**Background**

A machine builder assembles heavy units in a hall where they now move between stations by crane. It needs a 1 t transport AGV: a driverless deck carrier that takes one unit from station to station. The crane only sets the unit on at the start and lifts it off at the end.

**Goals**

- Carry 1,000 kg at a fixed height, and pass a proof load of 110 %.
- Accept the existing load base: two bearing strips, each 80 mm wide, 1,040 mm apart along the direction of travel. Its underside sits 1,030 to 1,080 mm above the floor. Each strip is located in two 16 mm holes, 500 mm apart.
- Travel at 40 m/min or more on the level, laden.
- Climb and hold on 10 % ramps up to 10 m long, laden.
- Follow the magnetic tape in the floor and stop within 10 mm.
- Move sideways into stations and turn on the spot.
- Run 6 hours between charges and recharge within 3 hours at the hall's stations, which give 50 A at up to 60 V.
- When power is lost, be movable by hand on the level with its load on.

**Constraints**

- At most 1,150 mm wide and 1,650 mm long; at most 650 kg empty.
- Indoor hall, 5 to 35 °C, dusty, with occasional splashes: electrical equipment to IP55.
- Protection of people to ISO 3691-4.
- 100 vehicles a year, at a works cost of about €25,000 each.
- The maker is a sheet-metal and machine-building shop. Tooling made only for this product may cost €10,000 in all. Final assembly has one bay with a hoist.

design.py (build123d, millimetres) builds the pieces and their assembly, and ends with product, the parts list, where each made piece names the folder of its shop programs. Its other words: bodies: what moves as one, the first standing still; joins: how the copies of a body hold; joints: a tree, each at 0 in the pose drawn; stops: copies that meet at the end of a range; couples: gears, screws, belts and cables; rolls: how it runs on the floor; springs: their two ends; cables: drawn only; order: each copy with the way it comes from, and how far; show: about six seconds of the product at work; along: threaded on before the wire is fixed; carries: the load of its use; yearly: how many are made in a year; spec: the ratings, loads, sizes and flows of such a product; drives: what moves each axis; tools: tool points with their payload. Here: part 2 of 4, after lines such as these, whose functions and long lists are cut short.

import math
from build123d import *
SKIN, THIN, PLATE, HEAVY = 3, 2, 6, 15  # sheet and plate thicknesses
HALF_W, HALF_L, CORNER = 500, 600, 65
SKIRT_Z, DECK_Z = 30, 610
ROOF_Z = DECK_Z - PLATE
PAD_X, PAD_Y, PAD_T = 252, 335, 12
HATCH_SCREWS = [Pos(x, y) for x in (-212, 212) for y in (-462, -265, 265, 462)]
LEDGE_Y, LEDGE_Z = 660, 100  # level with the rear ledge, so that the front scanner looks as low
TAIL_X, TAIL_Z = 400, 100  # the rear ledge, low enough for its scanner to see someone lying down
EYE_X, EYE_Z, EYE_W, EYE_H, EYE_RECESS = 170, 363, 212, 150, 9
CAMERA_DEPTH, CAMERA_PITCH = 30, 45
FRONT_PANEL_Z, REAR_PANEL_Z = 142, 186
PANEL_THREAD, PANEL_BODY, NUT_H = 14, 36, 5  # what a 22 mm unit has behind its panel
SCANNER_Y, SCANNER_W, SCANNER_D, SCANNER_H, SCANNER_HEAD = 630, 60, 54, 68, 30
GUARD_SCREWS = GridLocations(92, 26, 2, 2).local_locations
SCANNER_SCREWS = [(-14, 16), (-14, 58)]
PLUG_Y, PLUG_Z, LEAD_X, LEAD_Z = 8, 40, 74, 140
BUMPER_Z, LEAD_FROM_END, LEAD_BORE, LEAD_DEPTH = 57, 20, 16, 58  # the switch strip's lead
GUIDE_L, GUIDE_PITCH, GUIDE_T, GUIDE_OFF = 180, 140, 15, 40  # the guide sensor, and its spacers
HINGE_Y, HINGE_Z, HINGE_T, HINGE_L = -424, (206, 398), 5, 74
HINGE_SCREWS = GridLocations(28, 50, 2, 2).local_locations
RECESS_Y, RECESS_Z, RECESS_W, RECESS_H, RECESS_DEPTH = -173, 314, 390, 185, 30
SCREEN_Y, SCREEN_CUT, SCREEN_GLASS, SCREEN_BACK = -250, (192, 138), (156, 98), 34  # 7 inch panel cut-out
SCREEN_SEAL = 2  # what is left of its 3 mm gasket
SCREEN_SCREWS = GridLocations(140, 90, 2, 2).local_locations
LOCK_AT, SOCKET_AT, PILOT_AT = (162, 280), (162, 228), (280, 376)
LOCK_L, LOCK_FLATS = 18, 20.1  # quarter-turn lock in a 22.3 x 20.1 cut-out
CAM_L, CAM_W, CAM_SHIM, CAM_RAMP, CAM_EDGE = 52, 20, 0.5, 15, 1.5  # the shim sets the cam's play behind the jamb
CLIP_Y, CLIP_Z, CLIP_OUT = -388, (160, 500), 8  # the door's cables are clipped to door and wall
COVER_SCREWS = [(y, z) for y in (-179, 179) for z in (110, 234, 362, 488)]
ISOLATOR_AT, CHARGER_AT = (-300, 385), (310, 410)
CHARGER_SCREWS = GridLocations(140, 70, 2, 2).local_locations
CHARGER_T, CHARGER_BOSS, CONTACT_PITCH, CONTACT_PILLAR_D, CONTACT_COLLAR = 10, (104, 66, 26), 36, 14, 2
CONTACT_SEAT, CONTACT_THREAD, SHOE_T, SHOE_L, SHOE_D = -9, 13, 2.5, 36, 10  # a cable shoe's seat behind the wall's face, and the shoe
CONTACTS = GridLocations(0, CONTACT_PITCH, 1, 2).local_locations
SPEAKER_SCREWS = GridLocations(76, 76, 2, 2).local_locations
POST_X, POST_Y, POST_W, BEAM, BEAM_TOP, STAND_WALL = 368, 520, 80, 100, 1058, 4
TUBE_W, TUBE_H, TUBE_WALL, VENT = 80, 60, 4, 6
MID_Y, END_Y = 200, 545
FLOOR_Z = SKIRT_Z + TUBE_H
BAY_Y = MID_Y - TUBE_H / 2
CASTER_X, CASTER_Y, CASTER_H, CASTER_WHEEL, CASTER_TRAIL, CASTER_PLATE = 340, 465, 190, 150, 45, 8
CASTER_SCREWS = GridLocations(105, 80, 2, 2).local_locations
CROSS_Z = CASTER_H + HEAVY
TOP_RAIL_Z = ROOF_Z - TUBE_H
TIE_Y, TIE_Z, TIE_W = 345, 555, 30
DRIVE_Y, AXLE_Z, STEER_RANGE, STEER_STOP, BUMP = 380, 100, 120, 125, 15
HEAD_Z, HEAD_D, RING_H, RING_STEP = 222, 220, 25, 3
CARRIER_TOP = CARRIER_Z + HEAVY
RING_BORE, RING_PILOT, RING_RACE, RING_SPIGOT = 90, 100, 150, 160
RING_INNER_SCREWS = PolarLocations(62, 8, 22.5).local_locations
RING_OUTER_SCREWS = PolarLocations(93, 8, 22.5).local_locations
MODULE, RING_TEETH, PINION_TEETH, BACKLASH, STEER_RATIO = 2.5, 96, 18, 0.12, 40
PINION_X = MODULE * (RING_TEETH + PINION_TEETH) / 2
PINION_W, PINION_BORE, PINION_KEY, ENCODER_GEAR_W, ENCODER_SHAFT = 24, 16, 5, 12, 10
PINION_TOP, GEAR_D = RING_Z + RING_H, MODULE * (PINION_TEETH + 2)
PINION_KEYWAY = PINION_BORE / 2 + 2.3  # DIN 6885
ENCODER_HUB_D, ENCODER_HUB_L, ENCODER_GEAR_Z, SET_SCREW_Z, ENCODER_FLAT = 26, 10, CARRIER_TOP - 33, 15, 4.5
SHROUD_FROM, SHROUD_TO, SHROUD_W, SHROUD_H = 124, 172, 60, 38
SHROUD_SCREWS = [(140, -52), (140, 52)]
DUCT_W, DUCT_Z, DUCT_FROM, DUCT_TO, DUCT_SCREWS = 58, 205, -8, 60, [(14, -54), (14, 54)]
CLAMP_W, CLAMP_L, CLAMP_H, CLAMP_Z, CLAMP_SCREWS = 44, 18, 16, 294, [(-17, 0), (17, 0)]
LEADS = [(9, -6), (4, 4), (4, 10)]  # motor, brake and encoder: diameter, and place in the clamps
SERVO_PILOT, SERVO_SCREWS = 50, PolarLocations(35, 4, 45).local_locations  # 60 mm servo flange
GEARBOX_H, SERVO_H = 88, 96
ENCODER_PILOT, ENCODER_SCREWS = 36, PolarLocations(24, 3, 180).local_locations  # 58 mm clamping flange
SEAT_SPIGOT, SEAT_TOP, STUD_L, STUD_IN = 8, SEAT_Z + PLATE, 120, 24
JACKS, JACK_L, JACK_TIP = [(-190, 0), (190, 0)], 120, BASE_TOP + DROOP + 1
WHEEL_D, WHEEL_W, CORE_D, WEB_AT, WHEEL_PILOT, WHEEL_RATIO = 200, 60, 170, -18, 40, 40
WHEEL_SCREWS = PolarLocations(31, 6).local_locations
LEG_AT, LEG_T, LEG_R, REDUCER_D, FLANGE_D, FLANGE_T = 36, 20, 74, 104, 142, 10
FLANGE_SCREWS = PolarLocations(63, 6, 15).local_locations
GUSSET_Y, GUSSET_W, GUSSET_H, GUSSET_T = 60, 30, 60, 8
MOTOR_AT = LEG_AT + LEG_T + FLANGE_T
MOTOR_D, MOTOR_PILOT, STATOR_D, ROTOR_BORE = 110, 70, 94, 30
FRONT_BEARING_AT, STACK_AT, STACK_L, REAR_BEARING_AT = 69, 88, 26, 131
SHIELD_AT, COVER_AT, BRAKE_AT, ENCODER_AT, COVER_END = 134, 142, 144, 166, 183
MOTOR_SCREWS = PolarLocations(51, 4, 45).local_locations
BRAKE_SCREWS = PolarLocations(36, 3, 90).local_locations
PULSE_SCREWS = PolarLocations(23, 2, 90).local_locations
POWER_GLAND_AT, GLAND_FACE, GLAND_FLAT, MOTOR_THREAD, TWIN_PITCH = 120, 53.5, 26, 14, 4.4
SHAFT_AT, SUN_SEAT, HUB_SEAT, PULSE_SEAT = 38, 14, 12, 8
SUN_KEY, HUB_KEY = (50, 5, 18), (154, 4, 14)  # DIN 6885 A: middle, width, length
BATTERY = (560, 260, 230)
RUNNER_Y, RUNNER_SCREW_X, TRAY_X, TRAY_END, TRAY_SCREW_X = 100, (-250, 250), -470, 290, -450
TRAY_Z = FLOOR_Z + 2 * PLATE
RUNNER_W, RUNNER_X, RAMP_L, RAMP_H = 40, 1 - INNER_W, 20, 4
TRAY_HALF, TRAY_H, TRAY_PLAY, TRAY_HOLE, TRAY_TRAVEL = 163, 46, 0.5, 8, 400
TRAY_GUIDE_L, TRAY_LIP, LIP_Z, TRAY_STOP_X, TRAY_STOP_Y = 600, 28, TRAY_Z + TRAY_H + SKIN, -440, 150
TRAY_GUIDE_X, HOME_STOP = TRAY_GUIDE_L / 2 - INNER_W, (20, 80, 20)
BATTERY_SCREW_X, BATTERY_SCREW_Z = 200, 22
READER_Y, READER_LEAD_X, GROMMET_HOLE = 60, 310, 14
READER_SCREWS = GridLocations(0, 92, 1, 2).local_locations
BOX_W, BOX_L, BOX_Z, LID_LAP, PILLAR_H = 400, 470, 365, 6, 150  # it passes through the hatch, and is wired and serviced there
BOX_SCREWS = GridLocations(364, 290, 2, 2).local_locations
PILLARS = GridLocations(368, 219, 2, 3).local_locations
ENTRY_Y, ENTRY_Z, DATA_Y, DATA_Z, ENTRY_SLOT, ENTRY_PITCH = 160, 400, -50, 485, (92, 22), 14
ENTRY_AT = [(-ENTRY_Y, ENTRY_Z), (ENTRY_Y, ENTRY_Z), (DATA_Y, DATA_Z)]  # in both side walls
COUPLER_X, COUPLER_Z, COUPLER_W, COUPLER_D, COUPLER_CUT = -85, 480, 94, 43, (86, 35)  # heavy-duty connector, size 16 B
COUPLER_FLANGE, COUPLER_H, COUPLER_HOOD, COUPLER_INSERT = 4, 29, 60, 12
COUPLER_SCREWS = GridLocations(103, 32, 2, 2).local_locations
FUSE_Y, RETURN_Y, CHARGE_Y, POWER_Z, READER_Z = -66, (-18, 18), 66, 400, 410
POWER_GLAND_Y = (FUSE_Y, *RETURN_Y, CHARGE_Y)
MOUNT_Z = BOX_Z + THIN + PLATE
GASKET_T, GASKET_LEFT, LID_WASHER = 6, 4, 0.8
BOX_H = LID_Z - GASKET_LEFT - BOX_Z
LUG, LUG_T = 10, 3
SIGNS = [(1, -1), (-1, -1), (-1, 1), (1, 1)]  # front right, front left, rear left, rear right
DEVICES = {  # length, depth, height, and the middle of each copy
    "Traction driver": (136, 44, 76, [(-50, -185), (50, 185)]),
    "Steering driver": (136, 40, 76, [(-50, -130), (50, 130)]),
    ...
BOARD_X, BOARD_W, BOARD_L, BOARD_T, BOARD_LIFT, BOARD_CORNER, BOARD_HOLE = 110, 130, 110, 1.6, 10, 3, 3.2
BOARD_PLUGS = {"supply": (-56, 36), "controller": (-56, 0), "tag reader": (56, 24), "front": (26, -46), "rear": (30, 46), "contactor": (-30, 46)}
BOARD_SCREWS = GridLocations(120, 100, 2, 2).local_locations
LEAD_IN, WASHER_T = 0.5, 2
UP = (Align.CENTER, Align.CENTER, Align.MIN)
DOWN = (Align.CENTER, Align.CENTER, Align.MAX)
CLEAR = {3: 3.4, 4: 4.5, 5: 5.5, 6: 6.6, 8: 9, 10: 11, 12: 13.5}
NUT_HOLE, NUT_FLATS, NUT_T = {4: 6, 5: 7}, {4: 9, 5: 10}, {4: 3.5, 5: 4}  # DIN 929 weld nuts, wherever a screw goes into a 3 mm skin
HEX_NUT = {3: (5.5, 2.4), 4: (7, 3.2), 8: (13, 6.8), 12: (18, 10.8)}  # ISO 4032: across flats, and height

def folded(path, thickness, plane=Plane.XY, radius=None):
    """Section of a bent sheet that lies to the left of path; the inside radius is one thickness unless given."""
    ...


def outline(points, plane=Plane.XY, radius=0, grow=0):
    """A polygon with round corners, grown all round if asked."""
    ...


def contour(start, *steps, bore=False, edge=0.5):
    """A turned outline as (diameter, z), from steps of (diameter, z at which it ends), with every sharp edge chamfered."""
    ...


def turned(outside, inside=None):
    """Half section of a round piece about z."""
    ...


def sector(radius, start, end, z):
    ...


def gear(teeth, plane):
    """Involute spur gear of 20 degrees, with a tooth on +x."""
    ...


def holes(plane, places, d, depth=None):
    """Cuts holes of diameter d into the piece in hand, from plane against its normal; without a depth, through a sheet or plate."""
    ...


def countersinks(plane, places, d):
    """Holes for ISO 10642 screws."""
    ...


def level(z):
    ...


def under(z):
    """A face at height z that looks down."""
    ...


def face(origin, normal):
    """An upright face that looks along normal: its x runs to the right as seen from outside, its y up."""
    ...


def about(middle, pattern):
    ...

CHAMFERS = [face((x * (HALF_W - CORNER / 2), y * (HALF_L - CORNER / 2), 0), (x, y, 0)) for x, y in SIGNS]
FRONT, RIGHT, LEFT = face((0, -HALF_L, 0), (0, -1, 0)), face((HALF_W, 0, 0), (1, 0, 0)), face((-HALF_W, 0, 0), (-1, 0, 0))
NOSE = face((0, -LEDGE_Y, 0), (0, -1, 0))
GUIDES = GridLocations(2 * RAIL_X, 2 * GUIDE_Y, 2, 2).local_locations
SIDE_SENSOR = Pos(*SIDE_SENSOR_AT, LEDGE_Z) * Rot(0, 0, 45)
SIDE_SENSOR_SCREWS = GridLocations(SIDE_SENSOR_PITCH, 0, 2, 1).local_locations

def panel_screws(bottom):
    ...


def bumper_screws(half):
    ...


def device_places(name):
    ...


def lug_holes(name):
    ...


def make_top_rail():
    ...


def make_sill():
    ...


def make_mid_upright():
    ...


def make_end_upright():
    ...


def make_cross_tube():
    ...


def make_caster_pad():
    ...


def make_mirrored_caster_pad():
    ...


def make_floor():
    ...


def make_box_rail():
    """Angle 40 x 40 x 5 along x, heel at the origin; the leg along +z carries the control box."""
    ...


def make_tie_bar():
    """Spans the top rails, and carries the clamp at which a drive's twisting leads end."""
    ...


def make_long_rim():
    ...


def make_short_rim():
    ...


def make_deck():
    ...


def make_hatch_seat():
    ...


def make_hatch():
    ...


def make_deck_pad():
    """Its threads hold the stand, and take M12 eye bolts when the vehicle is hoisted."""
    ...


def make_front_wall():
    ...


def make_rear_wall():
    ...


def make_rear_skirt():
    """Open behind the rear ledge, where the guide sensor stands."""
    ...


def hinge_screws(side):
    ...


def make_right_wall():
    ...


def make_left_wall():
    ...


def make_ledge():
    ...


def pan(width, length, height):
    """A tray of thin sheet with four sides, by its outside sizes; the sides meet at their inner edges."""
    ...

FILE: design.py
def make_cable_duct():
    """Carries the motor's leads over the tyre; its tongue rises through the slewing ring to their clamp."""
    half, foot, knee, top = DUCT_W / 2, DUCT_SCREWS[1][1] + 8, 2 * THIN, HEAD_Z - THIN
    start, floor = Plane.YZ.offset(DUCT_FROM + knee), [(-half, DUCT_Z), (half, DUCT_Z)]
    with BuildPart() as part:
        extrude(folded([(-half, HEAD_Z - knee), *floor, (half, HEAD_Z - knee)], THIN, start), DUCT_TO - DUCT_FROM - knee)
        extrude(folded([(-foot, top), (-half, top), *floor, (half, top), (foot, top)], THIN, start), 2 * (DUCT_SCREWS[0][0] - DUCT_FROM - knee))
        extrude(folded([(DUCT_FROM, CLAMP_Z + CLAMP_L / 2), (DUCT_FROM, DUCT_Z), (DUCT_TO, DUCT_Z)], THIN, Plane.XZ), CLAMP_W / 2, both=True)
        holes(level(HEAD_Z), DUCT_SCREWS, CLEAR[4], THIN)
        holes(face((DUCT_FROM + THIN, 0, CLAMP_Z), (1, 0, 0)), CLAMP_SCREWS, CLEAR[3], THIN)
    return part.part


def make_cable_clamp():
    """A split block for three leads along y; its two halves are drawn as one"""
    with BuildPart() as part:
        Box(CLAMP_W, CLAMP_L, CLAMP_H, align=UP)
        for d, aside in LEADS:
            holes(face((0, -CLAMP_L / 2, 0), (0, -1, 0)), [(aside, CLAMP_H / 2)], d)
        holes(level(CLAMP_H), CLAMP_SCREWS, CLEAR[3])
    return part.part


def make_fork_leg():
    """About the axle, with y up; the notch at the top lets the cable duct through."""
    top = HEAD_Z - AXLE_Z
    with BuildPart() as part:
        with BuildSketch(level(LEG_AT)):
            Circle(LEG_R)
            Rectangle(2 * LEG_R, top, align=(Align.CENTER, Align.MIN))
            with Locations((0, top)):
                RectangleRounded(DUCT_W + 6, 64, 10, mode=Mode.SUBTRACT)
        extrude(amount=LEG_T)
        with Locations(level(LEG_AT + LEG_T)):
            CounterSinkHole(REDUCER_D / 2, REDUCER_D / 2 + LEAD_IN, LEG_T, 90)
        holes(level(LEG_AT + LEG_T), FLANGE_SCREWS, 6)
    return part.part


def make_gusset():
    with BuildPart() as part:
        extrude(outline([(8, 0), (GUSSET_W, 0), (GUSSET_W, -8), (8, -GUSSET_H), (0, -GUSSET_H), (0, -8)], Plane.XZ), GUSSET_T / 2, both=True)
    return part.part


def make_pinion():
    with BuildPart() as part:
        extrude(gear(PINION_TEETH, Plane.XY), -PINION_W)
        CounterSinkHole(PINION_BORE / 2, PINION_BORE / 2 + LEAD_IN, PINION_W, 90)
        Box(PINION_KEYWAY, PINION_KEY, PINION_W, align=(Align.MIN, Align.CENTER, Align.MAX), mode=Mode.SUBTRACT)
    return part.part


def make_encoder_gear():
    with BuildPart() as part:
        extrude(gear(PINION_TEETH, Plane.XY), ENCODER_GEAR_W)
        Cylinder(ENCODER_HUB_D / 2, ENCODER_GEAR_W + ENCODER_HUB_L, align=UP)
        with Locations((0, 0, ENCODER_GEAR_W + ENCODER_HUB_L)):
            CounterSinkHole(ENCODER_SHAFT / 2, ENCODER_SHAFT / 2 + LEAD_IN, 2 * HEAVY, 90)
        holes(face((-ENCODER_HUB_D / 2, 0, 0), (-1, 0, 0)), [(0, SET_SCREW_Z)], 4, ENCODER_HUB_D / 2)
    return part.part


def make_gear_shroud():
    """Hangs under the carrier, and keeps fingers and cables out of pinion or encoder gear."""
    half, foot = SHROUD_W / 2, SHROUD_SCREWS[1][1] + 8
    with BuildPart() as part:
        extrude(folded([(foot, 0), (half, 0), (half, -SHROUD_H), (-half, -SHROUD_H), (-half, 0), (-foot, 0)], THIN, Plane.YZ.offset(SHROUD_FROM)), SHROUD_TO - SHROUD_FROM - 2 * THIN)
        extrude(folded([(SHROUD_TO, -2 * THIN), (SHROUD_TO, -SHROUD_H), (SHROUD_FROM, -SHROUD_H)], THIN, Plane.XZ), half - 2 * THIN, both=True)
        holes(Plane.XY, SHROUD_SCREWS, CLEAR[4], THIN)
    return part.part


def make_slewing_gear():
    """The toothed outer ring of the slewing bearing."""
    with BuildPart() as part:
        extrude(gear(RING_TEETH, Plane.XY), RING_H)
        Cylinder(RING_SPIGOT / 2 - 0.02, RING_STEP, align=DOWN)
        revolve(turned([(RING_RACE, -RING_STEP), (RING_RACE, 9), (RING_RACE + 8, 13), (RING_RACE, 17), (RING_RACE, RING_H)]), mode=Mode.SUBTRACT)
        holes(under(0), RING_OUTER_SCREWS, 8, 20)
    return part.part


def make_slewing_hub():
    """The inner ring of the slewing bearing."""
    race, top = RING_RACE - 0.1, RING_H + RING_STEP
    with BuildPart() as part:
        revolve(turned([(race, RING_STEP), (race, 9), (race + 8, 13), (race, 17), (race, top), (RING_PILOT - 0.04, top), (RING_PILOT - 0.04, top + RING_STEP)], contour(RING_STEP, (RING_BORE, top + RING_STEP), bore=True, edge=1)))
        holes(level(top), RING_INNER_SCREWS, 8, 20)
    return part.part


def make_steering_reducer():
    with BuildPart() as part:
        revolve(turned(contour(-3, (SERVO_PILOT - 0.04, 0), (60, GEARBOX_H))))
        for z, height in ((0, 10), (GEARBOX_H - 26, 26)):
            with BuildSketch(level(z)):
                RectangleRounded(62, 62, 6)
            extrude(amount=height)
        revolve(turned([(22.1, -3), (22.1, 2), (44.1, 2), (44.1, 30), (32.1, 30), (32.1, 40.05), (24.1, 40.05), (24.1, GEARBOX_H - 3), (SERVO_PILOT, GEARBOX_H - 3), (SERVO_PILOT, GEARBOX_H)]), mode=Mode.SUBTRACT)
        holes(under(0), SERVO_SCREWS, 5, 10)
        holes(level(GEARBOX_H), SERVO_SCREWS, 5, 12)
    return part.part


def make_steering_output():
    """Planet carrier and keyed output shaft."""
    shoulder = PINION_TOP - CARRIER_TOP
    end = shoulder - PINION_W + 0.5
    with BuildPart() as part:
        revolve(turned(contour(end, (PINION_BORE - 0.02, shoulder), (22, 2.05), (44, 29.95))))
        with BuildSketch(Plane.YZ), Locations((0, shoulder - PINION_W / 2)):
            SlotOverall(18, PINION_KEY - 0.02, rotation=90)
        extrude(amount=PINION_KEYWAY - 0.3)
        holes(under(end), [(0, 0)], 6, 16)
    return part.part


def make_steering_input():
    """Sun gear, with the keyed bore that takes the motor's shaft."""
    with BuildPart() as part:
        revolve(turned(contour(30.05, (32, 40), (24, 80))))
        holes(level(80), [(0, 0)], 14, 24)
        with Locations((0, 0, 80)):
            Box(9.3, 5, 24, align=(Align.MIN, Align.CENTER, Align.MAX), mode=Mode.SUBTRACT)
    return part.part


def make_steering_motor():
    with BuildPart() as part:
        Cylinder(SERVO_PILOT / 2 - 0.02, 3, align=DOWN)
        with BuildSketch():
            RectangleRounded(60, 60, 4)
        extrude(amount=8)
        with BuildSketch():
            Rectangle(60, 60)
            with GridLocations(60, 60, 2, 2):
                RectangleRounded(22, 22, 5, mode=Mode.SUBTRACT)
        extrude(amount=SERVO_H)
        with Locations((0, 36, 50), (0, 36, 82)):  # power and encoder sockets
            Box(22, 12, 18)
        revolve(turned([(14.1, -3), (14.1, 10), (32.1, 10), (32.1, 62), (12.1, 62), (12.1, 86)]), mode=Mode.SUBTRACT)
        holes(level(8), SERVO_SCREWS, CLEAR[5])
    return part.part


def make_steering_rotor():
    with BuildPart() as part:
        revolve(turned(contour(-30, (14, 10.05), (32, 61.95), (12, 85))))
        with BuildSketch(Plane.YZ), Locations((0, -19)):
            SlotOverall(18, 5, rotation=90)
        extrude(amount=9)
    return part.part


def make_angle_encoder():
    with BuildPart() as part:
        revolve(turned(contour(-10, (ENCODER_PILOT - 0.04, 0), (58, 46), edge=1)))
        with Locations(face((0, 28, 30), (0, 1, 0))):
            Cylinder(7, 12, align=UP)
        revolve(turned([(10.1, -10), (10.1, 20), (30.1, 20), (30.1, 23)]), mode=Mode.SUBTRACT)
        holes(under(0), ENCODER_SCREWS, 4, 8)
    return part.part


def make_angle_encoder_shaft():
    """10 x 20 beyond the pilot, with a flat for the set screw."""
    with BuildPart() as part:
        revolve(turned(contour(-30, (ENCODER_SHAFT - 0.02, 20.05), (30, 22.95))))
        with Locations((-ENCODER_FLAT, 0, -30)):
            Box(1, ENCODER_SHAFT, 18, align=(Align.MAX, Align.CENTER, Align.MIN), mode=Mode.SUBTRACT)
    return part.part


# ---------------------------------------------------------------- Traction drive, about its axle
CORE_OUTSIDE = [(CORE_D, -WHEEL_W / 2), (CORE_D, WHEEL_W / 2)]
CORE_INSIDE = contour(-WHEEL_W / 2, (WHEEL_PILOT, WEB_AT), (CORE_D - 18, WHEEL_W / 2), bore=True)
# The bearings' outer rings, the stator and the rotor are bedded in retaining compound; the rear seat is 0.3 deeper than its bearing.
# Housing, shield and cover meet on liquid gasket.
HOUSING_OUTSIDE = contour(MOTOR_AT - 3, (MOTOR_PILOT - 0.04, MOTOR_AT), (FLANGE_D, MOTOR_AT + FLANGE_T), (MOTOR_D, SHIELD_AT))
HOUSING_INSIDE = contour(MOTOR_AT - 3, (30, FRONT_BEARING_AT), (35.02, FRONT_BEARING_AT + 10), (STATOR_D - 4, STACK_AT), (STATOR_D, SHIELD_AT), bore=True)
SHIELD_OUTSIDE = contour(SHIELD_AT - 4, (STATOR_D - 0.1, SHIELD_AT), (MOTOR_D, COVER_AT), (STATOR_D - 0.1, BRAKE_AT))
SHIELD_INSIDE = contour(SHIELD_AT - 4, (32.02, REAR_BEARING_AT + 9.3), (27, BRAKE_AT), bore=True)
COVER_OUTSIDE = contour(COVER_AT, (MOTOR_D, COVER_END), edge=1)
COVER_INSIDE = [(STATOR_D + 1, COVER_AT), (STATOR_D, COVER_AT + 0.5), (STATOR_D, COVER_END - 3)]
SHAFT_STEPS = [(SUN_SEAT - 0.02, MOTOR_AT - 3.5), (17.01, FRONT_BEARING_AT + 10), (21, STACK_AT - 4), (34, STACK_AT), (ROTOR_BORE - 0.04, STACK_AT + STACK_L), (19, REAR_BEARING_AT),
               (15.01, REAR_BEARING_AT + 11), (HUB_SEAT - 0.02, ENCODER_AT - 2), (PULSE_SEAT - 0.03, ENCODER_AT + 10)]
SHAFT_OUTSIDE = contour(SHAFT_AT, *SHAFT_STEPS, edge=0.4)


def make_tyre():
    with BuildPart() as part:
        Cylinder(WHEEL_D / 2, WHEEL_W)
        fillet(part.edges().filter_by(GeomType.CIRCLE), 5)
        Hole(CORE_D / 2)
    return part.part


def make_wheel_core():
    with BuildPart() as part:
        revolve(turned(CORE_OUTSIDE, CORE_INSIDE))
        holes(level(WEB_AT), WHEEL_SCREWS, CLEAR[8])
    return part.part


def make_wheel_reducer():
    """Housing and ring gear; the wheel's tapered roller bearings and lip seal lie inside it."""
    with BuildPart() as part:
        revolve(turned(contour(-8, (REDUCER_D - 2, LEG_AT), (REDUCER_D - 0.04, LEG_AT + LEG_T), (FLANGE_D, MOTOR_AT)),
                       [(80.1, -8), (80.1, 2), (88.1, 2), (88.1, 30), (24.1, 30), (24.1, MOTOR_AT - 3.5), (MOTOR_PILOT, MOTOR_AT - 3.5), (MOTOR_PILOT, MOTOR_AT)]))
        holes(level(MOTOR_AT), FLANGE_SCREWS, CLEAR[6])
    return part.part


def make_wheel_flange():
    """The reducer's planet carrier and output flange."""
    with BuildPart() as part:
        revolve(turned(contour(WEB_AT - 6, (WHEEL_PILOT - 0.04, WEB_AT), (80, 2.05), (88, 29.95))))
        holes(under(WEB_AT), WHEEL_SCREWS, 8, 18)
    return part.part


def make_wheel_sun():
    """The reducer's sun gear, with its keyed input bore."""
    end, depth = MOTOR_AT - 4, MOTOR_AT - 3 - SHAFT_AT
    with BuildPart() as part:
        revolve(turned(contour(30.05, (24, end))))
        holes(level(end), [(0, 0)], SUN_SEAT, depth)
        with Locations((0, 0, end)):
            Box(SUN_SEAT / 2 + 2.3, SUN_KEY[1], depth, align=(Align.MIN, Align.CENTER, Align.MAX), mode=Mode.SUBTRACT)
    return part.part


def gland_seat(plane, along):
    """A milled flat with an M16 x 1.5 hole, in the wall of the piece in hand."""
    with Locations(plane), Locations((0, along)):
        Box(2 * GLAND_FLAT, GLAND_FLAT, 5, align=UP, mode=Mode.SUBTRACT)
    holes(plane, [(0, along)], 16, 10)


HOUSING_GLAND, COVER_GLAND = face((0, GLAND_FACE, 0), (0, 1, 0)), face((GLAND_FACE, 0, 0), (1, 0, 0))


def make_motor_housing():
    with BuildPart() as part:
        revolve(turned(HOUSING_OUTSIDE, HOUSING_INSIDE))
        holes(level(MOTOR_AT + FLANGE_T), FLANGE_SCREWS, CLEAR[6])
        holes(level(SHIELD_AT), MOTOR_SCREWS, 4, MOTOR_THREAD)
        holes(level(SHIELD_AT), MOTOR_SCREWS, 3.3, MOTOR_THREAD + 3)
        gland_seat(HOUSING_GLAND, POWER_GLAND_AT)
    return part.part


def make_end_shield():
    with BuildPart() as part:
        revolve(turned(SHIELD_OUTSIDE, SHIELD_INSIDE))
        holes(level(BRAKE_AT), MOTOR_SCREWS, CLEAR[4])
        holes(level(BRAKE_AT), BRAKE_SCREWS, 4)
    return part.part


def make_brake_cover():
    with BuildPart() as part:
        revolve(turned(COVER_OUTSIDE))
        revolve(turned(COVER_INSIDE), mode=Mode.SUBTRACT)
        holes(level(COVER_END), MOTOR_SCREWS, CLEAR[4], COVER_END - COVER_AT)
        gland_seat(COVER_GLAND, ENCODER_AT)
    return part.part


def key_floor(seat, width):
    """From the axis to the floor of a DIN 6885 keyway."""
    return seat / 2 - (width + 1) / 2


def make_rotor_shaft():
    with BuildPart() as part:
        revolve(turned(SHAFT_OUTSIDE))
        for seat, (middle, width, length) in ((SUN_SEAT, SUN_KEY), (HUB_SEAT, HUB_KEY)):
            with BuildSketch(Plane.YZ.offset(key_floor(seat, width))), Locations((0, middle)):
                SlotOverall(length, width, rotation=90)
            extrude(amount=width, mode=Mode.SUBTRACT)
    return part.part


def make_key(seat, middle, width, length):
    with BuildPart() as part:
        with BuildSketch(Plane.YZ.offset(key_floor(seat, width))), Locations((0, middle)):
            SlotOverall(length, width, rotation=90)
        extrude(amount=width)
    return part.part


def make_stator():
    """Laminated stack between its two winding heads."""
    with BuildPart() as part:
        revolve(turned(contour(STACK_AT - 8, (STATOR_D - 7, STACK_AT), (STATOR_D - 0.04, STACK_AT + STACK_L), (STATOR_D - 7, STACK_AT + STACK_L + 8)),
                       contour(STACK_AT - 8, (60, STACK_AT), (56, STACK_AT + STACK_L), (60, STACK_AT + STACK_L + 8), bore=True)))
    return part.part


def make_ring(bore, outside, width, edge=0.3):
    """Bearing rings, seals, washers and the magnet rotor."""
    with BuildPart() as part:
        revolve(turned(contour(0, (outside, width), edge=edge), contour(0, (bore, width), bore=True, edge=edge)))
    return part.part


def make_brake():
    """Counter plate, armature and magnet, round the room for the disc."""
    with BuildPart() as part:
        revolve(turned(contour(BRAKE_AT, (84, ENCODER_AT)), [(26, BRAKE_AT), (26, BRAKE_AT + 3), (60, BRAKE_AT + 3), (60, BRAKE_AT + 8), (26, BRAKE_AT + 8), (26, ENCODER_AT)]))
        holes(level(ENCODER_AT), BRAKE_SCREWS, CLEAR[4])
        holes(level(ENCODER_AT), PULSE_SCREWS, 3, 8)
    return part.part


def make_brake_disc():
    with BuildPart() as part:
        revolve(turned([(22, BRAKE_AT + 1), (22, BRAKE_AT + 3.1), (58, BRAKE_AT + 3.1), (58, BRAKE_AT + 7.9), (22, BRAKE_AT + 7.9), (22, ENCODER_AT - 3)]))
        holes(level(ENCODER_AT), [(0, 0)], HUB_SEAT)
        with Locations((0, 0, ENCODER_AT)):
            Box(HUB_SEAT / 2 + 1.8, HUB_KEY[1], 2 * HEAVY, align=(Align.MIN, Align.CENTER, Align.MAX), mode=Mode.SUBTRACT)
    return part.part


def make_pulse_encoder():
    with BuildPart() as part:
        with BuildSketch(level(ENCODER_AT)):
            SlotOverall(54, 10, rotation=90)
        extrude(amount=2)
        revolve(turned(contour(ENCODER_AT, (38, ENCODER_AT + 12))))
        revolve(turned([(14.2, ENCODER_AT), (14.2, ENCODER_AT + 5), (30, ENCODER_AT + 5), (30, ENCODER_AT + 7), (14.2, ENCODER_AT + 7), (14.2, ENCODER_AT + 10.5)]), mode=Mode.SUBTRACT)
        holes(level(ENCODER_AT + 2), PULSE_SCREWS, CLEAR[3])
    return part.part


def make_pulse_disc():
    with BuildPart() as part:
        revolve(turned([(14, ENCODER_AT + 1), (14, ENCODER_AT + 5.1), (28, ENCODER_AT + 5.1), (28, ENCODER_AT + 6.9), (14, ENCODER_AT + 6.9), (14, ENCODER_AT + 10)]))
        holes(level(ENCODER_AT + 10), [(0, 0)], PULSE_SEAT)
    return part.part


# ---------------------------------------------------------------- Casters, about the swivel axis
CASTER_AXLE = Plane((0, CASTER_TRAIL, CASTER_WHEEL / 2), x_dir=(0, 1, 0), z_dir=(1, 0, 0))


def make_caster_plate():
    top = CASTER_H - CASTER_PLATE
    with BuildPart() as part:
        with BuildSketch(level(top)):
            RectangleRounded(135, 110, 12)
        extrude(amount=CASTER_PLATE)
        revolve(turned([(70, top - 16), (70, top - 13), (78, top - 9), (70, top - 5), (70, top)]))
        holes(level(CASTER_H), CASTER_SCREWS, CLEAR[10])
    return part.part


def make_caster_fork():
    top, axle = CASTER_H - CASTER_PLATE, CASTER_WHEEL / 2
    crown = top - 26
    with BuildPart() as part:
        revolve(turned(contour(crown, (102, top - 1), edge=2)))
        revolve(turned([(70.1, top - 16.05), (70.1, top - 13), (78.1, top - 9), (70.1, top - 5), (70.1, top)]), mode=Mode.SUBTRACT)
        leg = extrude(outline([(-34, crown + 8), (-34, crown - 10), (CASTER_TRAIL - 20, axle - 22), (CASTER_TRAIL + 26, axle - 22), (CASTER_TRAIL + 22, axle + 30), (34, crown + 8)], Plane.YZ.offset(28), 6), 8)
        mirror(leg, Plane.YZ)
        with Locations(CASTER_AXLE):
            Cylinder(10, 72)
        with BuildSketch(CASTER_AXLE.offset(35), CASTER_AXLE.offset(-41)):
            RegularPolygon(12, 6, major_radius=False)
        extrude(amount=6)
    return part.part


def make_caster_wheel():
    with BuildPart() as part:
        Cylinder(CASTER_WHEEL / 2, 50)
        fillet(part.edges().filter_by(GeomType.CIRCLE), 6)
        holes(level(25), [(0, 0)], 112, 12)
        holes(under(-25), [(0, 0)], 112, 12)
        Cylinder(28, 55.6)
        Hole(10.05)
    return part.part


# ---------------------------------------------------------------- Battery and control box
def make_runner():
    """Its ramp takes the tray over from the edge of the wall's opening."""
    with BuildPart() as part:
        with BuildSketch(), Locations(((RUNNER_X + TRAY_END) / 2, 0)):
            RectangleRounded(TRAY_END - RUNNER_X, RUNNER_W, 5)
        extrude(amount=PLATE)
        extrude(outline([(RUNNER_X, PLATE - RAMP_H), (RUNNER_X + RAMP_L, PLATE), (RUNNER_X, PLATE)], Plane.XZ), RUNNER_W, both=True, mode=Mode.SUBTRACT)
        countersinks(level(PLATE), [(x, 0) for x in RUNNER_SCREW_X], 5)
        holes(level(PLATE), [(TRAY_SCREW_X, 0)], CLEAR[6])
    return part.part


def make_tray_guide():
    """A channel, welded to the floor: its web guides the tray's flange, and its lip holds it down."""
    web, floor, top = TRAY_HALF + TRAY_PLAY + SKIN, FLOOR_Z + PLATE, LIP_Z + SKIN
    with BuildPart() as part:
        extrude(folded([(web - TRAY_LIP, floor), (web, floor), (web, top), (web - TRAY_LIP, top)], SKIN, Plane.YZ), TRAY_GUIDE_L / 2, both=True)
        holes(level(top), [(side * (TRAY_STOP_X - TRAY_GUIDE_X), TRAY_STOP_Y) for side in (-1, 1)], NUT_HOLE[5], SKIN)
    return part.part


def make_home_stop():
    """The tray butts on it with its holes over their threads."""
    with BuildPart() as part:
        Box(*HOME_STOP, align=UP)
    return part.part


def make_battery_tray():
    """A screw in each flange's slot stops it while the battery's middle is still over the runners; with both out, it comes away onto a trolley."""
    half, flange = BATTERY[1] / 2 + SKIN, TRAY_H - SKIN
    with BuildPart() as part:
        extrude(folded([(-TRAY_HALF, flange), (-half, flange), (-half, 0), (half, 0), (half, flange), (TRAY_HALF, flange)], SKIN, Plane.YZ.offset(TRAY_X)), TRAY_END - TRAY_X)
        holes(level(SKIN), [(TRAY_SCREW_X, y) for y in (-RUNNER_Y, RUNNER_Y)], TRAY_HOLE)
        holes(face((0, -half, SKIN), (0, -1, 0)), [(x, BATTERY_SCREW_Z) for x in (-BATTERY_SCREW_X, BATTERY_SCREW_X)], CLEAR[6], 2 * half)
        with BuildSketch():
            with Locations((TRAY_SCREW_X + 10, 0)):  # hand hole
                SlotOverall(110, 28, rotation=90)
            with Locations((TRAY_STOP_X + TRAY_TRAVEL / 2, 0)), GridLocations(0, 2 * TRAY_STOP_Y, 1, 2):
                SlotCenterToCenter(TRAY_TRAVEL, TRAY_HOLE)
            lead_in = Polygon((TRAY_END - 30, TRAY_HALF), (TRAY_END, TRAY_HALF - 8), (TRAY_END, TRAY_HALF), align=None)
            mirror(lead_in, Plane.XZ)
        extrude(amount=TRAY_H, dir=(0, 0, 1), mode=Mode.SUBTRACT)
    return part.part


def make_battery():
    length, width, height = BATTERY
    with BuildPart() as part:
        Box(length, width, height, align=UP)
        fillet(part.edges().filter_by(Axis.X), 5)
        with BuildSketch(Plane.YZ.offset(-length / 2)):
            with Locations((-20, 175)):  # power and data socket
                RectangleRounded(60, 30, 4)
            with Locations((70, 175)):  # socket for a plug-in charger, which wakes a flat battery without the vehicle's 24 V
                RectangleRounded(38, 18, 3)
            with Locations((0, 100)):  # handle
                SlotOverall(140, 16)
        extrude(amount=-24)
        with Locations((-length / 2 - 8, 0, 100)):
            Box(16, 108, 20, mode=Mode.SUBTRACT)
        for side in (-1, 1):
            holes(face((0, side * width / 2, 0), (0, side, 0)), [(x, BATTERY_SCREW_Z) for x in (-BATTERY_SCREW_X, BATTERY_SCREW_X)], 6, 12)
    return part.part


def make_control_box():
    """Its four corners are welded shut; the beads aren't drawn"""
    with BuildPart() as part:
        add(pan(BOX_W, BOX_L, BOX_H))
        with BuildSketch(Plane.YZ), Locations([(y, z - BOX_Z) for y, z in ENTRY_AT]):
            RectangleRounded(*ENTRY_SLOT, 5)
        extrude(amount=BOX_W, both=True, mode=Mode.SUBTRACT)
        for way in (-1, 1):
            coupler = face((-way * COUPLER_X, way * BOX_L / 2, COUPLER_Z - BOX_Z), (0, way, 0))
            with Locations(coupler):
                Box(*COUPLER_CUT, THIN, align=DOWN, mode=Mode.SUBTRACT)
            holes(coupler, COUPLER_SCREWS, CLEAR[4], THIN)
        holes(face((-BOX_W / 2, 0, 0), (-1, 0, 0)), [(-y, POWER_Z - BOX_Z) for y in POWER_GLAND_Y], 16.3, THIN)
        holes(Plane.YZ.offset(BOX_W / 2), [(BOARD_PLUGS["tag reader"][1], READER_Z - BOX_Z)], 16.3, THIN)
        holes(level(THIN), BOX_SCREWS, CLEAR[6])
    return part.part


def make_drive_socket():
    """Takes all six leads of a drive unit; its flange has a gasket, and a lever on each side locks the plug."""
    with BuildPart() as part:
        with BuildSketch():
            RectangleRounded(113, COUPLER_D, 5)
        extrude(amount=COUPLER_FLANGE)
        with BuildSketch():
            RectangleRounded(COUPLER_W, COUPLER_D, 5)
        extrude(amount=COUPLER_H)
        Box(COUPLER_CUT[0] - 2, COUPLER_CUT[1] - 2, COUPLER_INSERT, align=DOWN)
        with Locations((0, 0, COUPLER_H - 6)), GridLocations(0, COUPLER_D + 4, 1, 2):
            Box(70, 4, 24)
        holes(level(COUPLER_FLANGE), COUPLER_SCREWS, CLEAR[4])
    return part.part


def make_drive_plug():
    """The leads enter its upper side."""
    with BuildPart() as part:
        with BuildSketch(level(COUPLER_H)):
            RectangleRounded(COUPLER_W, COUPLER_D - 0.2, 5)
        extrude(amount=COUPLER_HOOD)
        fillet(part.edges().group_by(Axis.Z)[-1], 4)
    return part.part


def make_box_lid():
    with BuildPart() as part:
        add(pan(BOX_W + 2 * LID_LAP + 2 * THIN, BOX_L + 2 * LID_LAP + 2 * THIN, 16))
        holes(level(THIN), PILLARS, CLEAR[4])
    return part.part


def make_lid_gasket():
    with BuildPart() as part:
        with BuildSketch():
            RectangleRounded(BOX_W + 8, BOX_L + 8, 4)
            RectangleRounded(BOX_W - 12, BOX_L - 12, 4, mode=Mode.SUBTRACT)
        extrude(amount=-GASKET_T)
    return part.part


DEVICE_SCREWS = [place * lug for name in DEVICES for place in device_places(name) for lug in lug_holes(name)]


def make_mounting_plate():
    """Spreads the drivers' heat into the box. It is bedded in sealant, which also shuts the four holes in the box's floor."""
    with BuildPart() as part:
        with BuildSketch():
            RectangleRounded(BOX_W - 12, BOX_L - 12, 6)
        extrude(amount=-PLATE)
        holes(Plane.XY, BOX_SCREWS, CLEAR[6])
        holes(Plane.XY, [*PILLARS, *DEVICE_SCREWS], 4)
        holes(Plane.XY, about((BOARD_X, 0), BOARD_SCREWS), 3)
    return part.part


def make_io_board():
    with BuildPart() as part:
        with BuildSketch():
            RectangleRounded(BOARD_W, BOARD_L, BOARD_CORNER)
        extrude(amount=BOARD_T)
        holes(level(BOARD_T), BOARD_SCREWS, BOARD_HOLE)
    return part.part


def make_device(name, ribs):
    """A bought module on two screw lugs; the grooves in its top are cooling ribs or the gaps between terminals."""
    length, depth, height, _ = DEVICES[name]
    with BuildPart() as part:
        with BuildSketch():
            RectangleRounded(length + 2 * LUG, depth - 8, 3)
        extrude(amount=LUG_T)
        Box(length, depth, height, align=UP)
        with Locations((0, 0, height)), GridLocations(length / (ribs + 1), 0, ribs, 1):
            Box(2, depth, 4, align=DOWN, mode=Mode.SUBTRACT)
        holes(level(LUG_T), lug_holes(name), CLEAR[4])
    return part.part


def make_spacer(d, length, stud):
    """Hexagon spacer with a stud below and a tapped hole above."""
    with BuildPart() as part:
        with BuildSketch():
            RegularPolygon(d * 0.9, 6, major_radius=False)
        extrude(amount=length)
        Cylinder(d / 2, stud, align=DOWN)
        holes(level(length), [(0, 0)], d, 2 * d + 1)
    return part.part

def make_entry_plate():
    """Rubber plate for six cables; its lip snaps behind the box's wall. The membrane that shuts each hole, or grips its cable, isn't drawn"""
    width, height = ENTRY_SLOT
    with BuildPart() as part:
        for z, more, thick in ((0, 4, 4), (-THIN, 0, THIN), (-THIN - 3, 0.7, 3)):
            with BuildSketch(level(z)):
                RectangleRounded(width + 2 * more, height + 2 * more, 5 + more)
            extrude(amount=thick)
        holes(level(4), GridLocations(ENTRY_PITCH, 0, 6, 1).local_locations, 10)
    return part.part


def make_grommet(wall):
    with BuildPart() as part:
        revolve(turned([(GROMMET_HOLE + 1.4, -wall - 2), (GROMMET_HOLE + 1.4, -wall), (GROMMET_HOLE, -wall), (GROMMET_HOLE, 0), (GROMMET_HOLE + 5, 0), (GROMMET_HOLE + 3, 2)], [(8, -wall - 2), (8, 2)]))
    return part.part


def make_gland(d, thread, bore, cables=1):
    """Cable gland: hexagon, neck and dome nut, with its thread toward -z."""
    with BuildPart() as part:
        revolve(turned([(d, -thread), (d, 0), (d - 0.8, 0), (d - 0.8, 5.5), (d + 5.2, 5.5), (d + 5.2, 19), (d - 0.8, 25)]))
        with BuildSketch():
            RegularPolygon((d + 3) / 2, 6, major_radius=False)
        extrude(amount=3.5)
        with GridLocations(0, TWIN_PITCH, 1, cables):
            Hole(bore / 2)
    return part.part


def make_cable_clip():
    """Self-adhesive, for two cables along y."""
    with BuildPart() as part:
        Box(20, 20, 2, align=UP)
        Box(14, 10, CLIP_OUT + 4.5, align=UP)
        with BuildSketch(Plane.XZ), Locations((0, CLIP_OUT)):
            SlotOverall(10, 5)
        extrude(amount=10, both=True, mode=Mode.SUBTRACT)
    return part.part


# ---------------------------------------------------------------- Sensors, lamps and controls; panel units stand on z = 0
def make_scanner():
    with BuildPart() as part:
        with BuildSketch(level(THIN)):
            RectangleRounded(SCANNER_W, SCANNER_D, 5)
        extrude(amount=SCANNER_H)
        for side in (-1, 1):
            holes(face((side * SCANNER_W / 2, 0, 0), (side, 0, 0)), [(side * y, z) for y, z in SCANNER_SCREWS], 3, 6)
        holes(Plane.YZ.offset(SCANNER_W / 2), [(PLUG_Y, PLUG_Z)], 12, 9)
    return part.part


def make_scanner_window():
    with BuildPart() as part:
        Cone(SCANNER_D / 2, SCANNER_D / 2 - 2, SCANNER_HEAD, align=UP)
        fillet(part.edges().sort_by(Axis.Z)[-1], 3)
    return part.part


def make_scanner_plug():
    with BuildPart() as part:
        revolve(turned(contour(-8, (12, 0), (15, 12), (13, 20), (9, 26))))
    return part.part


def make_side_sensor():
    with BuildPart() as part:
        with BuildSketch():
            RectangleRounded(64, 28, 5)
        extrude(amount=5)
        extrude(outline([(-17, 5), (17, 5), (14, 30), (-8, 30)], Plane.XZ), 11, both=True)
        with Locations(face((2, -11, 18), (0, -1, 0))):
            Cylinder(7, 3, align=UP)
        holes(level(5), SIDE_SENSOR_SCREWS, CLEAR[4])
    return part.part


def make_camera():
    with BuildPart() as part:
        with BuildSketch():
            SlotOverall(90, 25)
        extrude(amount=-25)
        holes(Plane.XY, GridLocations(CAMERA_PITCH, 0, 2, 1).local_locations, 3, 6)
        holes(under(-25), GridLocations(25, 0, 3, 1).local_locations, 10, 1)
    return part.part


def make_guide_sensor():
    with BuildPart() as part:
        Box(GUIDE_L, 50, GUIDE_T, align=UP)
        with Locations((0, 0, GUIDE_T)), GridLocations(GUIDE_PITCH, 0, 2, 1):
            CounterBoreHole(CLEAR[4] / 2, 4, 4)
    return part.part


def make_tag_reader():
    with BuildPart() as part:
        Box(100, 104, LUG_T, align=DOWN)
        with BuildSketch():
            RectangleRounded(100, 80, 8)
        extrude(amount=-40)
        holes(Plane.XY, READER_SCREWS, CLEAR[4])
    return part.part


STEM = [(20, -PANEL_BODY), (20, -PANEL_THREAD), (22, -PANEL_THREAD), (22, 0)]


def make_panel_unit(*head):
    """A one-piece unit for a 22 mm hole, with that outline in front of the panel."""
    with BuildPart() as part:
        revolve(turned([*STEM, *head]))
    return part.part


def make_stop_button():
    with BuildPart() as part:
        add(make_panel_unit((29, 0), (29, 7), (22, 7), (22, 14), (42, 14), (42, 27)))
        fillet(part.edges().sort_by(Axis.Z)[-1], 5)
    return part.part


def make_lamp():
    with BuildPart() as part:
        add(make_panel_unit((64, 0), (64, 14)))
        fillet(part.edges().sort_by(Axis.Z)[-1], 10)
    return part.part


def make_selector():
    with BuildPart() as part:
        add(make_panel_unit((29, 0), (29, 8), (27, 10)))
        with BuildSketch(level(10)):
            SlotOverall(26, 8, rotation=90)
        extrude(amount=14)
    return part.part


def make_pilot_lamp():
    with BuildPart() as part:
        revolve(turned([(8, -20), (8, 0), (13, 0), (11, 2), (6, 4)]))
    return part.part


def make_nut(d, flats, height):
    with BuildPart() as part:
        with BuildSketch():
            RegularPolygon(flats / 2, 6, major_radius=False)
            Circle(d / 2, mode=Mode.SUBTRACT)
        extrude(amount=height)
    return part.part


def make_weld_nut(d):
    with BuildPart() as part:
        add(make_nut(d, NUT_FLATS[d], NUT_T[d]))
        revolve(turned([(NUT_HOLE[d] - 0.05, -0.6), (NUT_HOLE[d] - 0.05, 0)], [(d, -0.6), (d, 0)]))
    return part.part


def make_screen():
    with BuildPart() as part:
        with BuildSketch():
            RectangleRounded(SCREEN_CUT[0] + 10, SCREEN_CUT[1] + 10, 5)
        extrude(amount=7)
        chamfer(part.edges().group_by(Axis.Z)[-1], 2)
        Box(SCREEN_CUT[0] - 1, SCREEN_CUT[1] - 1, SCREEN_BACK, align=DOWN)
        with Locations((0, 0, 7)):
            Box(*SCREEN_GLASS, 2, align=DOWN, mode=Mode.SUBTRACT)
        holes(under(-SCREEN_BACK), SCREEN_SCREWS, 4, 9)
    return part.part


def make_screen_gasket():
    with BuildPart() as part:
        with BuildSketch():
            RectangleRounded(SCREEN_CUT[0] + 10, SCREEN_CUT[1] + 10, 5)
            Rectangle(*SCREEN_CUT, mode=Mode.SUBTRACT)
        extrude(amount=-SCREEN_SEAL - 1)
    return part.part


def make_screen_glass():
    with BuildPart() as part, Locations((0, 0, 5)):
        Box(*SCREEN_GLASS, 1, align=UP)
    return part.part


def make_hinge_leaf(side):
    """The wall's leaf (side -1) has the outer knuckles and the pin; the door's (side 1) has the middle knuckle."""
    pin, middle = Plane((0, 0, HINGE_T), z_dir=(0, 1, 0)), HINGE_L / 3
    with BuildPart() as part:
        with Locations((side * 11, 0)):
            Box(22, HINGE_L, HINGE_T, align=UP)
        with Locations(pin):
            Cylinder(HINGE_T, HINGE_L)
        with Locations([(0, 0)] if side < 0 else [(0, -middle - 0.1), (0, middle + 0.1)]):
            Box(2 * HINGE_T + 1, middle + 0.2, 4 * HINGE_T + 1, mode=Mode.SUBTRACT)
        with Locations(pin):
            Cylinder(2.5 + 0.03 * (side > 0), HINGE_L, mode=Mode.ADD if side < 0 else Mode.SUBTRACT)
        countersinks(level(HINGE_T), [p for p in HINGE_SCREWS if p.position.X * side > 0], 5)
    return part.part


def make_lock():
    with BuildPart() as part:
        revolve(turned([(22, -LOCK_L + 0.2), (22, 0), (28, 0), (28, 4), (24, 7)], [(14, -LOCK_L + 0.2), (14, 7)]))
        extrude(sector(9.5, -15, 105, -10), 4, mode=Mode.SUBTRACT)  # the lug's quarter turn
        with GridLocations(LOCK_FLATS - 0.1 + 2, 0, 2, 1):
            Box(2, 22, LOCK_L, align=DOWN, mode=Mode.SUBTRACT)
    return part.part


def make_lock_barrel():
    with BuildPart() as part:
        revolve(turned([(13.9, -LOCK_L), (13.9, 7)]))
        extrude(sector(9.4, -15, 15, -9.95), 3.9)
        with Locations((0, 0, -LOCK_L)):
            Box(8, 8, SKIN - 0.3, align=DOWN)
        with Locations((0, 0, 7)):
            Box(2, 9, 5, align=DOWN, mode=Mode.SUBTRACT)
        holes(under(-LOCK_L - SKIN), [(0, 0)], 5, 11)
    return part.part


def make_isolator():
    """Stands behind its cup; its neck carries the nut and the key."""
    with BuildPart() as part:
        with BuildSketch():
            Circle(30)
        extrude(amount=-52)
        revolve(turned([(22, 0), (22, 12), (18, 12), (18, 16)]))
        with Locations((0, 0, 16)):
            Box(6, 20, 12, align=UP)
    return part.part


def make_charging_plate():
    """Its insulating boss reaches through the wall, with a pocket for each pole's stud and cable shoe."""
    width, height, depth = CHARGER_BOSS
    with BuildPart() as part:
        with BuildSketch():
            RectangleRounded(160, 90, 6)
        extrude(amount=CHARGER_T)
        with BuildSketch():
            RectangleRounded(width, height, 4)
        extrude(amount=-depth)
        with BuildSketch(level(CONTACT_SEAT + CONTACT_COLLAR)), Locations(*about((width / 2 - 16, 0), CONTACTS)):
            RectangleRounded(width, 22, 5)
        extrude(amount=-depth, mode=Mode.SUBTRACT)
        holes(level(CHARGER_T), CHARGER_SCREWS, CLEAR[5])
        holes(level(CHARGER_T), CONTACTS, CONTACT_PILLAR_D)
    return part.part


def make_charging_contact():
    """Its pillar is moulded into the plate, and ends in a collar and an M8 stud."""
    floor = CONTACT_SEAT + CONTACT_COLLAR
    with BuildPart() as part:
        with Locations((0, 0, CHARGER_T)):
            Box(116, 24, 4, align=UP)
        chamfer(part.edges().group_by(Axis.Z)[-1], 2)
        revolve(turned([(8, CONTACT_SEAT - CONTACT_THREAD), (8, CONTACT_SEAT), (20, CONTACT_SEAT), (20, floor), (CONTACT_PILLAR_D, floor), (CONTACT_PILLAR_D, CHARGER_T)]))
    return part.part


def make_cable_shoe():
    """Its palm hangs below z = 0; the cable is crimped into its barrel."""
    with BuildPart() as part:
        with BuildSketch(), Locations((6.5, 0)):
            SlotOverall(27, 14)
        extrude(amount=-SHOE_T)
        with Locations(Plane.YZ.offset(SHOE_L)), Locations((0, -SHOE_D / 2)):
            Cylinder(SHOE_D / 2, 22, align=DOWN)
        holes(Plane.XY, [(0, 0)], 8.4)
    return part.part


def make_speaker():
    with BuildPart() as part:
        with BuildSketch():
            RectangleRounded(90, 90, 7)
        extrude(amount=-8)
        revolve(turned([(50, -40), (50, -26), (80, -8)]))
        revolve(turned([(24, -18), (70, 0)]), mode=Mode.SUBTRACT)
        holes(Plane.XY, SPEAKER_SCREWS, 4, 8)
    return part.part


# ---------------------------------------------------------------- Screws
def make_screw(standard, d, length):
    """ISO 4762 cap, ISO 7380 button, ISO 10642 countersunk or ISO 4026 set screw, with its hexagon socket."""
    cap = {3: 5.5, 4: 7, 5: 8.5, 6: 10, 8: 13, 10: 16, 12: 18}[d]
    button = {3: 5.7, 4: 7.6, 5: 9.5, 6: 10.5}.get(d, 0)
    head, key = {
        "ISO4762": ([(d, 0), (cap, 0), (cap, 0.9 * d), (cap - 0.2 * d, d)], 0.8 * d),
        "ISO7380": ([(d, 0), (button, 0), (button, 0.08 * d), (0.88 * button, 0.24 * d), (0.66 * button, 0.43 * d), (0.8 * d, 0.55 * d)], 0.6 * d),
        "ISO10642": ([(d, -0.62 * d), (2.24 * d, 0)], 0.6 * d),
        "ISO4026": ([(d, 0)], 0.5 * d),
    }[standard]
    lead = min(0.12 * d, 0.6)
    with BuildPart() as part:
        revolve(turned([(d - 2 * lead, -length), (d, lead - length), *head]))
        with BuildSketch(level(head[-1][1])):
            RegularPolygon(key / 2, 6, major_radius=False)
        extrude(amount=-0.45 * d, mode=Mode.SUBTRACT)
    return part.part


def make_jack_screw():
    """ISO 4017, M12."""
    with BuildPart() as part:
        revolve(turned(contour(-JACK_L, (12, 1))))
        with BuildSketch():
            RegularPolygon(HEX_NUT[12][0] / 2, 6, major_radius=False)
        extrude(amount=7.5)
    return part.part


def make_stud():
    with BuildPart() as part:
        revolve(turned(contour(-STUD_L, (12, 0))))
    return part.part


def make_dowel(d, length):
    with BuildPart() as part:
        revolve(turned(contour(0, (d, length), edge=d / 10)))
    return part.part


# ---------------------------------------------------------------- Where the copies stand
def on(places, *more):
    """Each of places, moved on by each of the following places or lists of places."""
    places = [Location(p) if isinstance(p, Plane) else p for p in (places if isinstance(places, list) else [places])]
    for further in more:
        further = [Pos(*p) if isinstance(p, tuple) else Location(p) if isinstance(p, Plane) else p for p in (further if isinstance(further, list) else [further])]
        places = [a * b for a in places for b in further]
    return places


def up(z):
    return Pos(0, 0, z)


def at(places, piece):
    return [place * piece for place in places]


OVER = Rot(0, 180, 0)
ENDS = [Location(), Rot(0, 0, 180)]
QUARTERS = [Location(), OVER, Rot(0, 0, 180), Rot(180, 0, 0)]  # a flat piece, turned over into each corner
UNITS = on(ENDS, (0, -DRIVE_Y))
AXLES = on(UNITS, up(AXLE_Z), Plane.YZ)
STEERERS = on(UNITS, (PINION_X, 0, CARRIER_TOP))
ENCODERS = on(UNITS, (-PINION_X, 0, CARRIER_TOP))
MESHED = Rot(0, 0, 180 / PINION_TEETH)
POSTS = on(UNITS, GUIDES)
FORK_CLAMPS = on(UNITS, face((DUCT_FROM + THIN, 0, CLAMP_Z), (1, 0, 0)))
CLAMPS = FORK_CLAMPS + on(ENDS, (COUPLER_X, -TIE_Y, TIE_Z + PLATE), ENDS[1])
CASTERS = [Pos(x * CASTER_X, y * CASTER_Y) for x, y in SIGNS]
BUMPERS = on(ENDS, NOSE)
GUIDE_PLATES = on(BUMPERS, (0, BUMPER_Z, -SKIN), OVER)
GUIDE_SPACERS = on(GUIDE_PLATES, up(PLATE), [(-GUIDE_PITCH / 2, 0), (GUIDE_PITCH / 2, 0)])
SCANNERS = [end * Pos(0, -SCANNER_Y, z) for end, z in zip(ENDS, (LEDGE_Z, TAIL_Z))]
EYES = on(FRONT, [(EYE_X, EYE_Z, -SKIN - PLATE), (-EYE_X, EYE_Z, -SKIN - PLATE)], OVER)
REAR = ENDS[1] * Location(FRONT)
PANEL = RIGHT.offset(-RECESS_DEPTH)
HINGES = on(RIGHT, [(HINGE_Y, z) for z in HINGE_Z])
SCREEN_FACE = Location(PANEL) * Pos(SCREEN_Y, RECESS_Z, SCREEN_SEAL)
CAM = Location(RIGHT) * Pos(*LOCK_AT, -LOCK_L - CAM_SHIM)
ISOLATOR, CHARGER = (Location(LEFT) * Pos(-y, z) for y, z in (ISOLATOR_AT, CHARGER_AT))
POWER_GLANDS = on([face((-BOX_W / 2, y, POWER_Z), (-1, 0, 0)) for y in POWER_GLAND_Y])
READER_GLAND = on(face((BOX_W / 2, BOARD_PLUGS["tag reader"][1], READER_Z), (1, 0, 0)))
COUPLERS = on(ENDS, face((COUPLER_X, -BOX_L / 2, COUPLER_Z), (0, -1, 0)))
TRAY_STOPS = [Pos(TRAY_STOP_X, y) for y in (TRAY_STOP_Y, -TRAY_STOP_Y)]
TRAY_SCREWS = on(up(TRAY_Z + SKIN), [(TRAY_SCREW_X, y) for y in (-RUNNER_Y, RUNNER_Y)])
NUT_NAMES = {4: "Small weld nut", 5: "Large weld nut"}
NUT_SEATS = {  # by thread: each skin, with the places of its screws on one of its faces
    4: [*(("Front wall-1", on(side, panel_screws(FRONT_PANEL_Z))) for side in CHAMFERS[:2]), *(("Rear wall-1", on(side, panel_screws(REAR_PANEL_Z))) for side in CHAMFERS[2:]),
        ("Ledge-1", on(SCANNERS[0], GUARD_SCREWS)), ("Rear ledge-1", on(SCANNERS[1], GUARD_SCREWS)), ("Ledge-1", on(SIDE_SENSOR, SIDE_SENSOR_SCREWS))],
    5: [("Door-1", on(RIGHT, hinge_screws(1))), ("Right wall-1", on(RIGHT, hinge_screws(-1))), ("Left wall-1", on(LEFT, COVER_SCREWS) + on(CHARGER, CHARGER_SCREWS)),
        ("Ledge-1", on(BUMPERS[0], bumper_screws(HALF_W)[2:])), ("Rear ledge-1", on(BUMPERS[1], bumper_screws(TAIL_X)[2:])),
        *((f"Tray guide-{k}", on(place, under(LIP_Z))) for k, place in enumerate(TRAY_STOPS, 1))],
}
CAP, BUTTON, SUNK, SET = "ISO4762", "ISO7380", "ISO10642", "ISO4026"
SCREWS = {  # all are set with medium threadlocker
    "Stand screw": (CAP, 12, 25), "Hatch screw": (SUNK, 6, 12), "Corner screw": (BUTTON, 4, 10), "Pane screw": (BUTTON, 4, 10), "Camera screw": (CAP, 3, 6),
    "Guard screw": (BUTTON, 4, 10), "Scanner screw": (BUTTON, 3, 6), "Side sensor screw": (CAP, 4, 12), "Bumper screw": (BUTTON, 5, 12), "Guide sensor screw": (CAP, 4, 16),
    "Cover screw": (BUTTON, 5, 10), "Charger screw": (BUTTON, 5, 20), "Speaker screw": (BUTTON, 4, 10), "Hinge screw": (SUNK, 5, 12), "Screen screw": (BUTTON, 4, 8), "Cam screw": (CAP, 5, 10),
    "Caster screw": (CAP, 10, 20), "Rail screw": (CAP, 10, 30), "Post screw": (CAP, 12, 35), "Bushing screw": (CAP, 6, 16), "Hub screw": (CAP, 8, 30), "Fork screw": (CAP, 8, 30),
    "Reducer screw": (CAP, 5, 16), "Servo screw": (CAP, 5, 16), "Angle encoder screw": (CAP, 4, 16), "Pinion screw": (CAP, 6, 12), "Gear set screw": (SET, 4, 8), "Shroud screw": (CAP, 4, 10),
    "Block screw": (CAP, 8, 30), "Duct screw": (CAP, 4, 10), "Clamp screw": (CAP, 3, 25),
    "Wheel screw": (CAP, 8, 25), "Flange screw": (CAP, 6, 35), "Motor screw": (CAP, 4, 60), "Brake screw": (CAP, 4, 30), "Pulse encoder screw": (CAP, 3, 8),
    "Runner screw": (SUNK, 5, 12), "Tray screw": (CAP, 6, 16), "Tray stop screw": (CAP, 5, 16), "Battery screw": (BUTTON, 6, 12), "Reader screw": (CAP, 4, 8),
    "Box screw": (CAP, 6, 16), "Socket screw": (CAP, 4, 12), "Lid screw": (BUTTON, 4, 10), "Device screw": (CAP, 4, 8), "Board screw": (BUTTON, 3, 6),
}


def screws(name, *where):
    return at(on(*where), make_screw(*SCREWS[name]))


def nuts(d, *where):
    return at(on(*where), make_nut(d, *HEX_NUT[d]))


def devices(name, ribs):
    return at(on(up(MOUNT_Z), device_places(name)), make_device(name, ribs))


def weld_nuts(d):
    return at(on([place for _, places in NUT_SEATS[d] for place in places], up(-SKIN), OVER), make_weld_nut(d))


if __name__ == "__main__":
    cross_tube, panel_nut = make_cross_tube(), make_nut(22, 27, NUT_H)
    assembly = Compound(children=[
        # Frame
        up(FLOOR_Z) * make_floor(),  # Floor-1
        *at([Pos(x, 0, SKIRT_Z + TUBE_H / 2) * Rot(-90, 0, 0) for x in (POST_X, -POST_X)], make_sill()),  # Sill
        *at([Pos(x * POST_X, y * MID_Y, (FLOOR_Z + TOP_RAIL_Z) / 2) for x, y in SIGNS], make_mid_upright()),  # Mid upright
        *at([Pos(x * POST_X, y * END_Y, (CROSS_Z + TOP_RAIL_Z) / 2) * Rot(0, 0, 90 + 90 * y) for x, y in SIGNS], make_end_upright()),  # End upright
        *at(on(ENDS, [(0, -MID_Y, CROSS_Z + TUBE_W / 2), (0, -END_Y, CROSS_Z + TUBE_W / 2), (0, -END_Y, ROOF_Z - TUBE_W / 2)], Rot(0, 90, 0)), cross_tube),  # Cross tube
        *at([Pos(x, 0, ROOF_Z - TUBE_H / 2) * Rot(-90, 0, 0) for x in (POST_X, -POST_X)], make_top_rail()),  # Top rail
        *at(on(ENDS, up(CASTER_H)), make_caster_pad()),  # Caster pad
        *at(on(ENDS, up(CASTER_H)), make_mirrored_caster_pad()),  # Mirrored caster pad
        *at(on(ENDS, (0, -BAY_Y, BOX_Z), Rot(-90, 0, 0)), make_box_rail()),  # Box rail
        *at(on(ENDS, (0, -TIE_Y, TIE_Z)), make_tie_bar()),  # Tie bar
        *at(on(Pos(TRAY_GUIDE_X, 0), ENDS), make_tray_guide()),  # Tray guide
        Pos(TRAY_END + HOME_STOP[0] / 2, 0, FLOOR_Z + PLATE) * make_home_stop(),  # Home stop-1
        # Deck
        up(ROOF_Z) * make_deck(),  # Deck-1
        Location() * make_long_rim(),  # Long rim-1
        Location() * make_short_rim(),  # Short rim-1
        *at(on(up(DECK_Z + PAD_T / 2), QUARTERS), make_deck_pad()),  # Deck pad
        up(ROOF_Z - PLATE) * make_hatch_seat(),  # Hatch seat-1
        up(ROOF_Z) * make_hatch(),  # Hatch-1
        *screws("Hatch screw", up(DECK_Z), HATCH_SCREWS),  # Hatch screw
        # Walls
        Location() * make_front_wall(),  # Front wall-1
        ENDS[1] * make_rear_wall(),  # Rear wall-1
        ENDS[1] * make_rear_skirt(),  # Rear skirt-1
        Location() * make_right_wall(),  # Right wall-1
        Location() * make_left_wall(),  # Left wall-1
        Location() * make_ledge(),  # Ledge-1
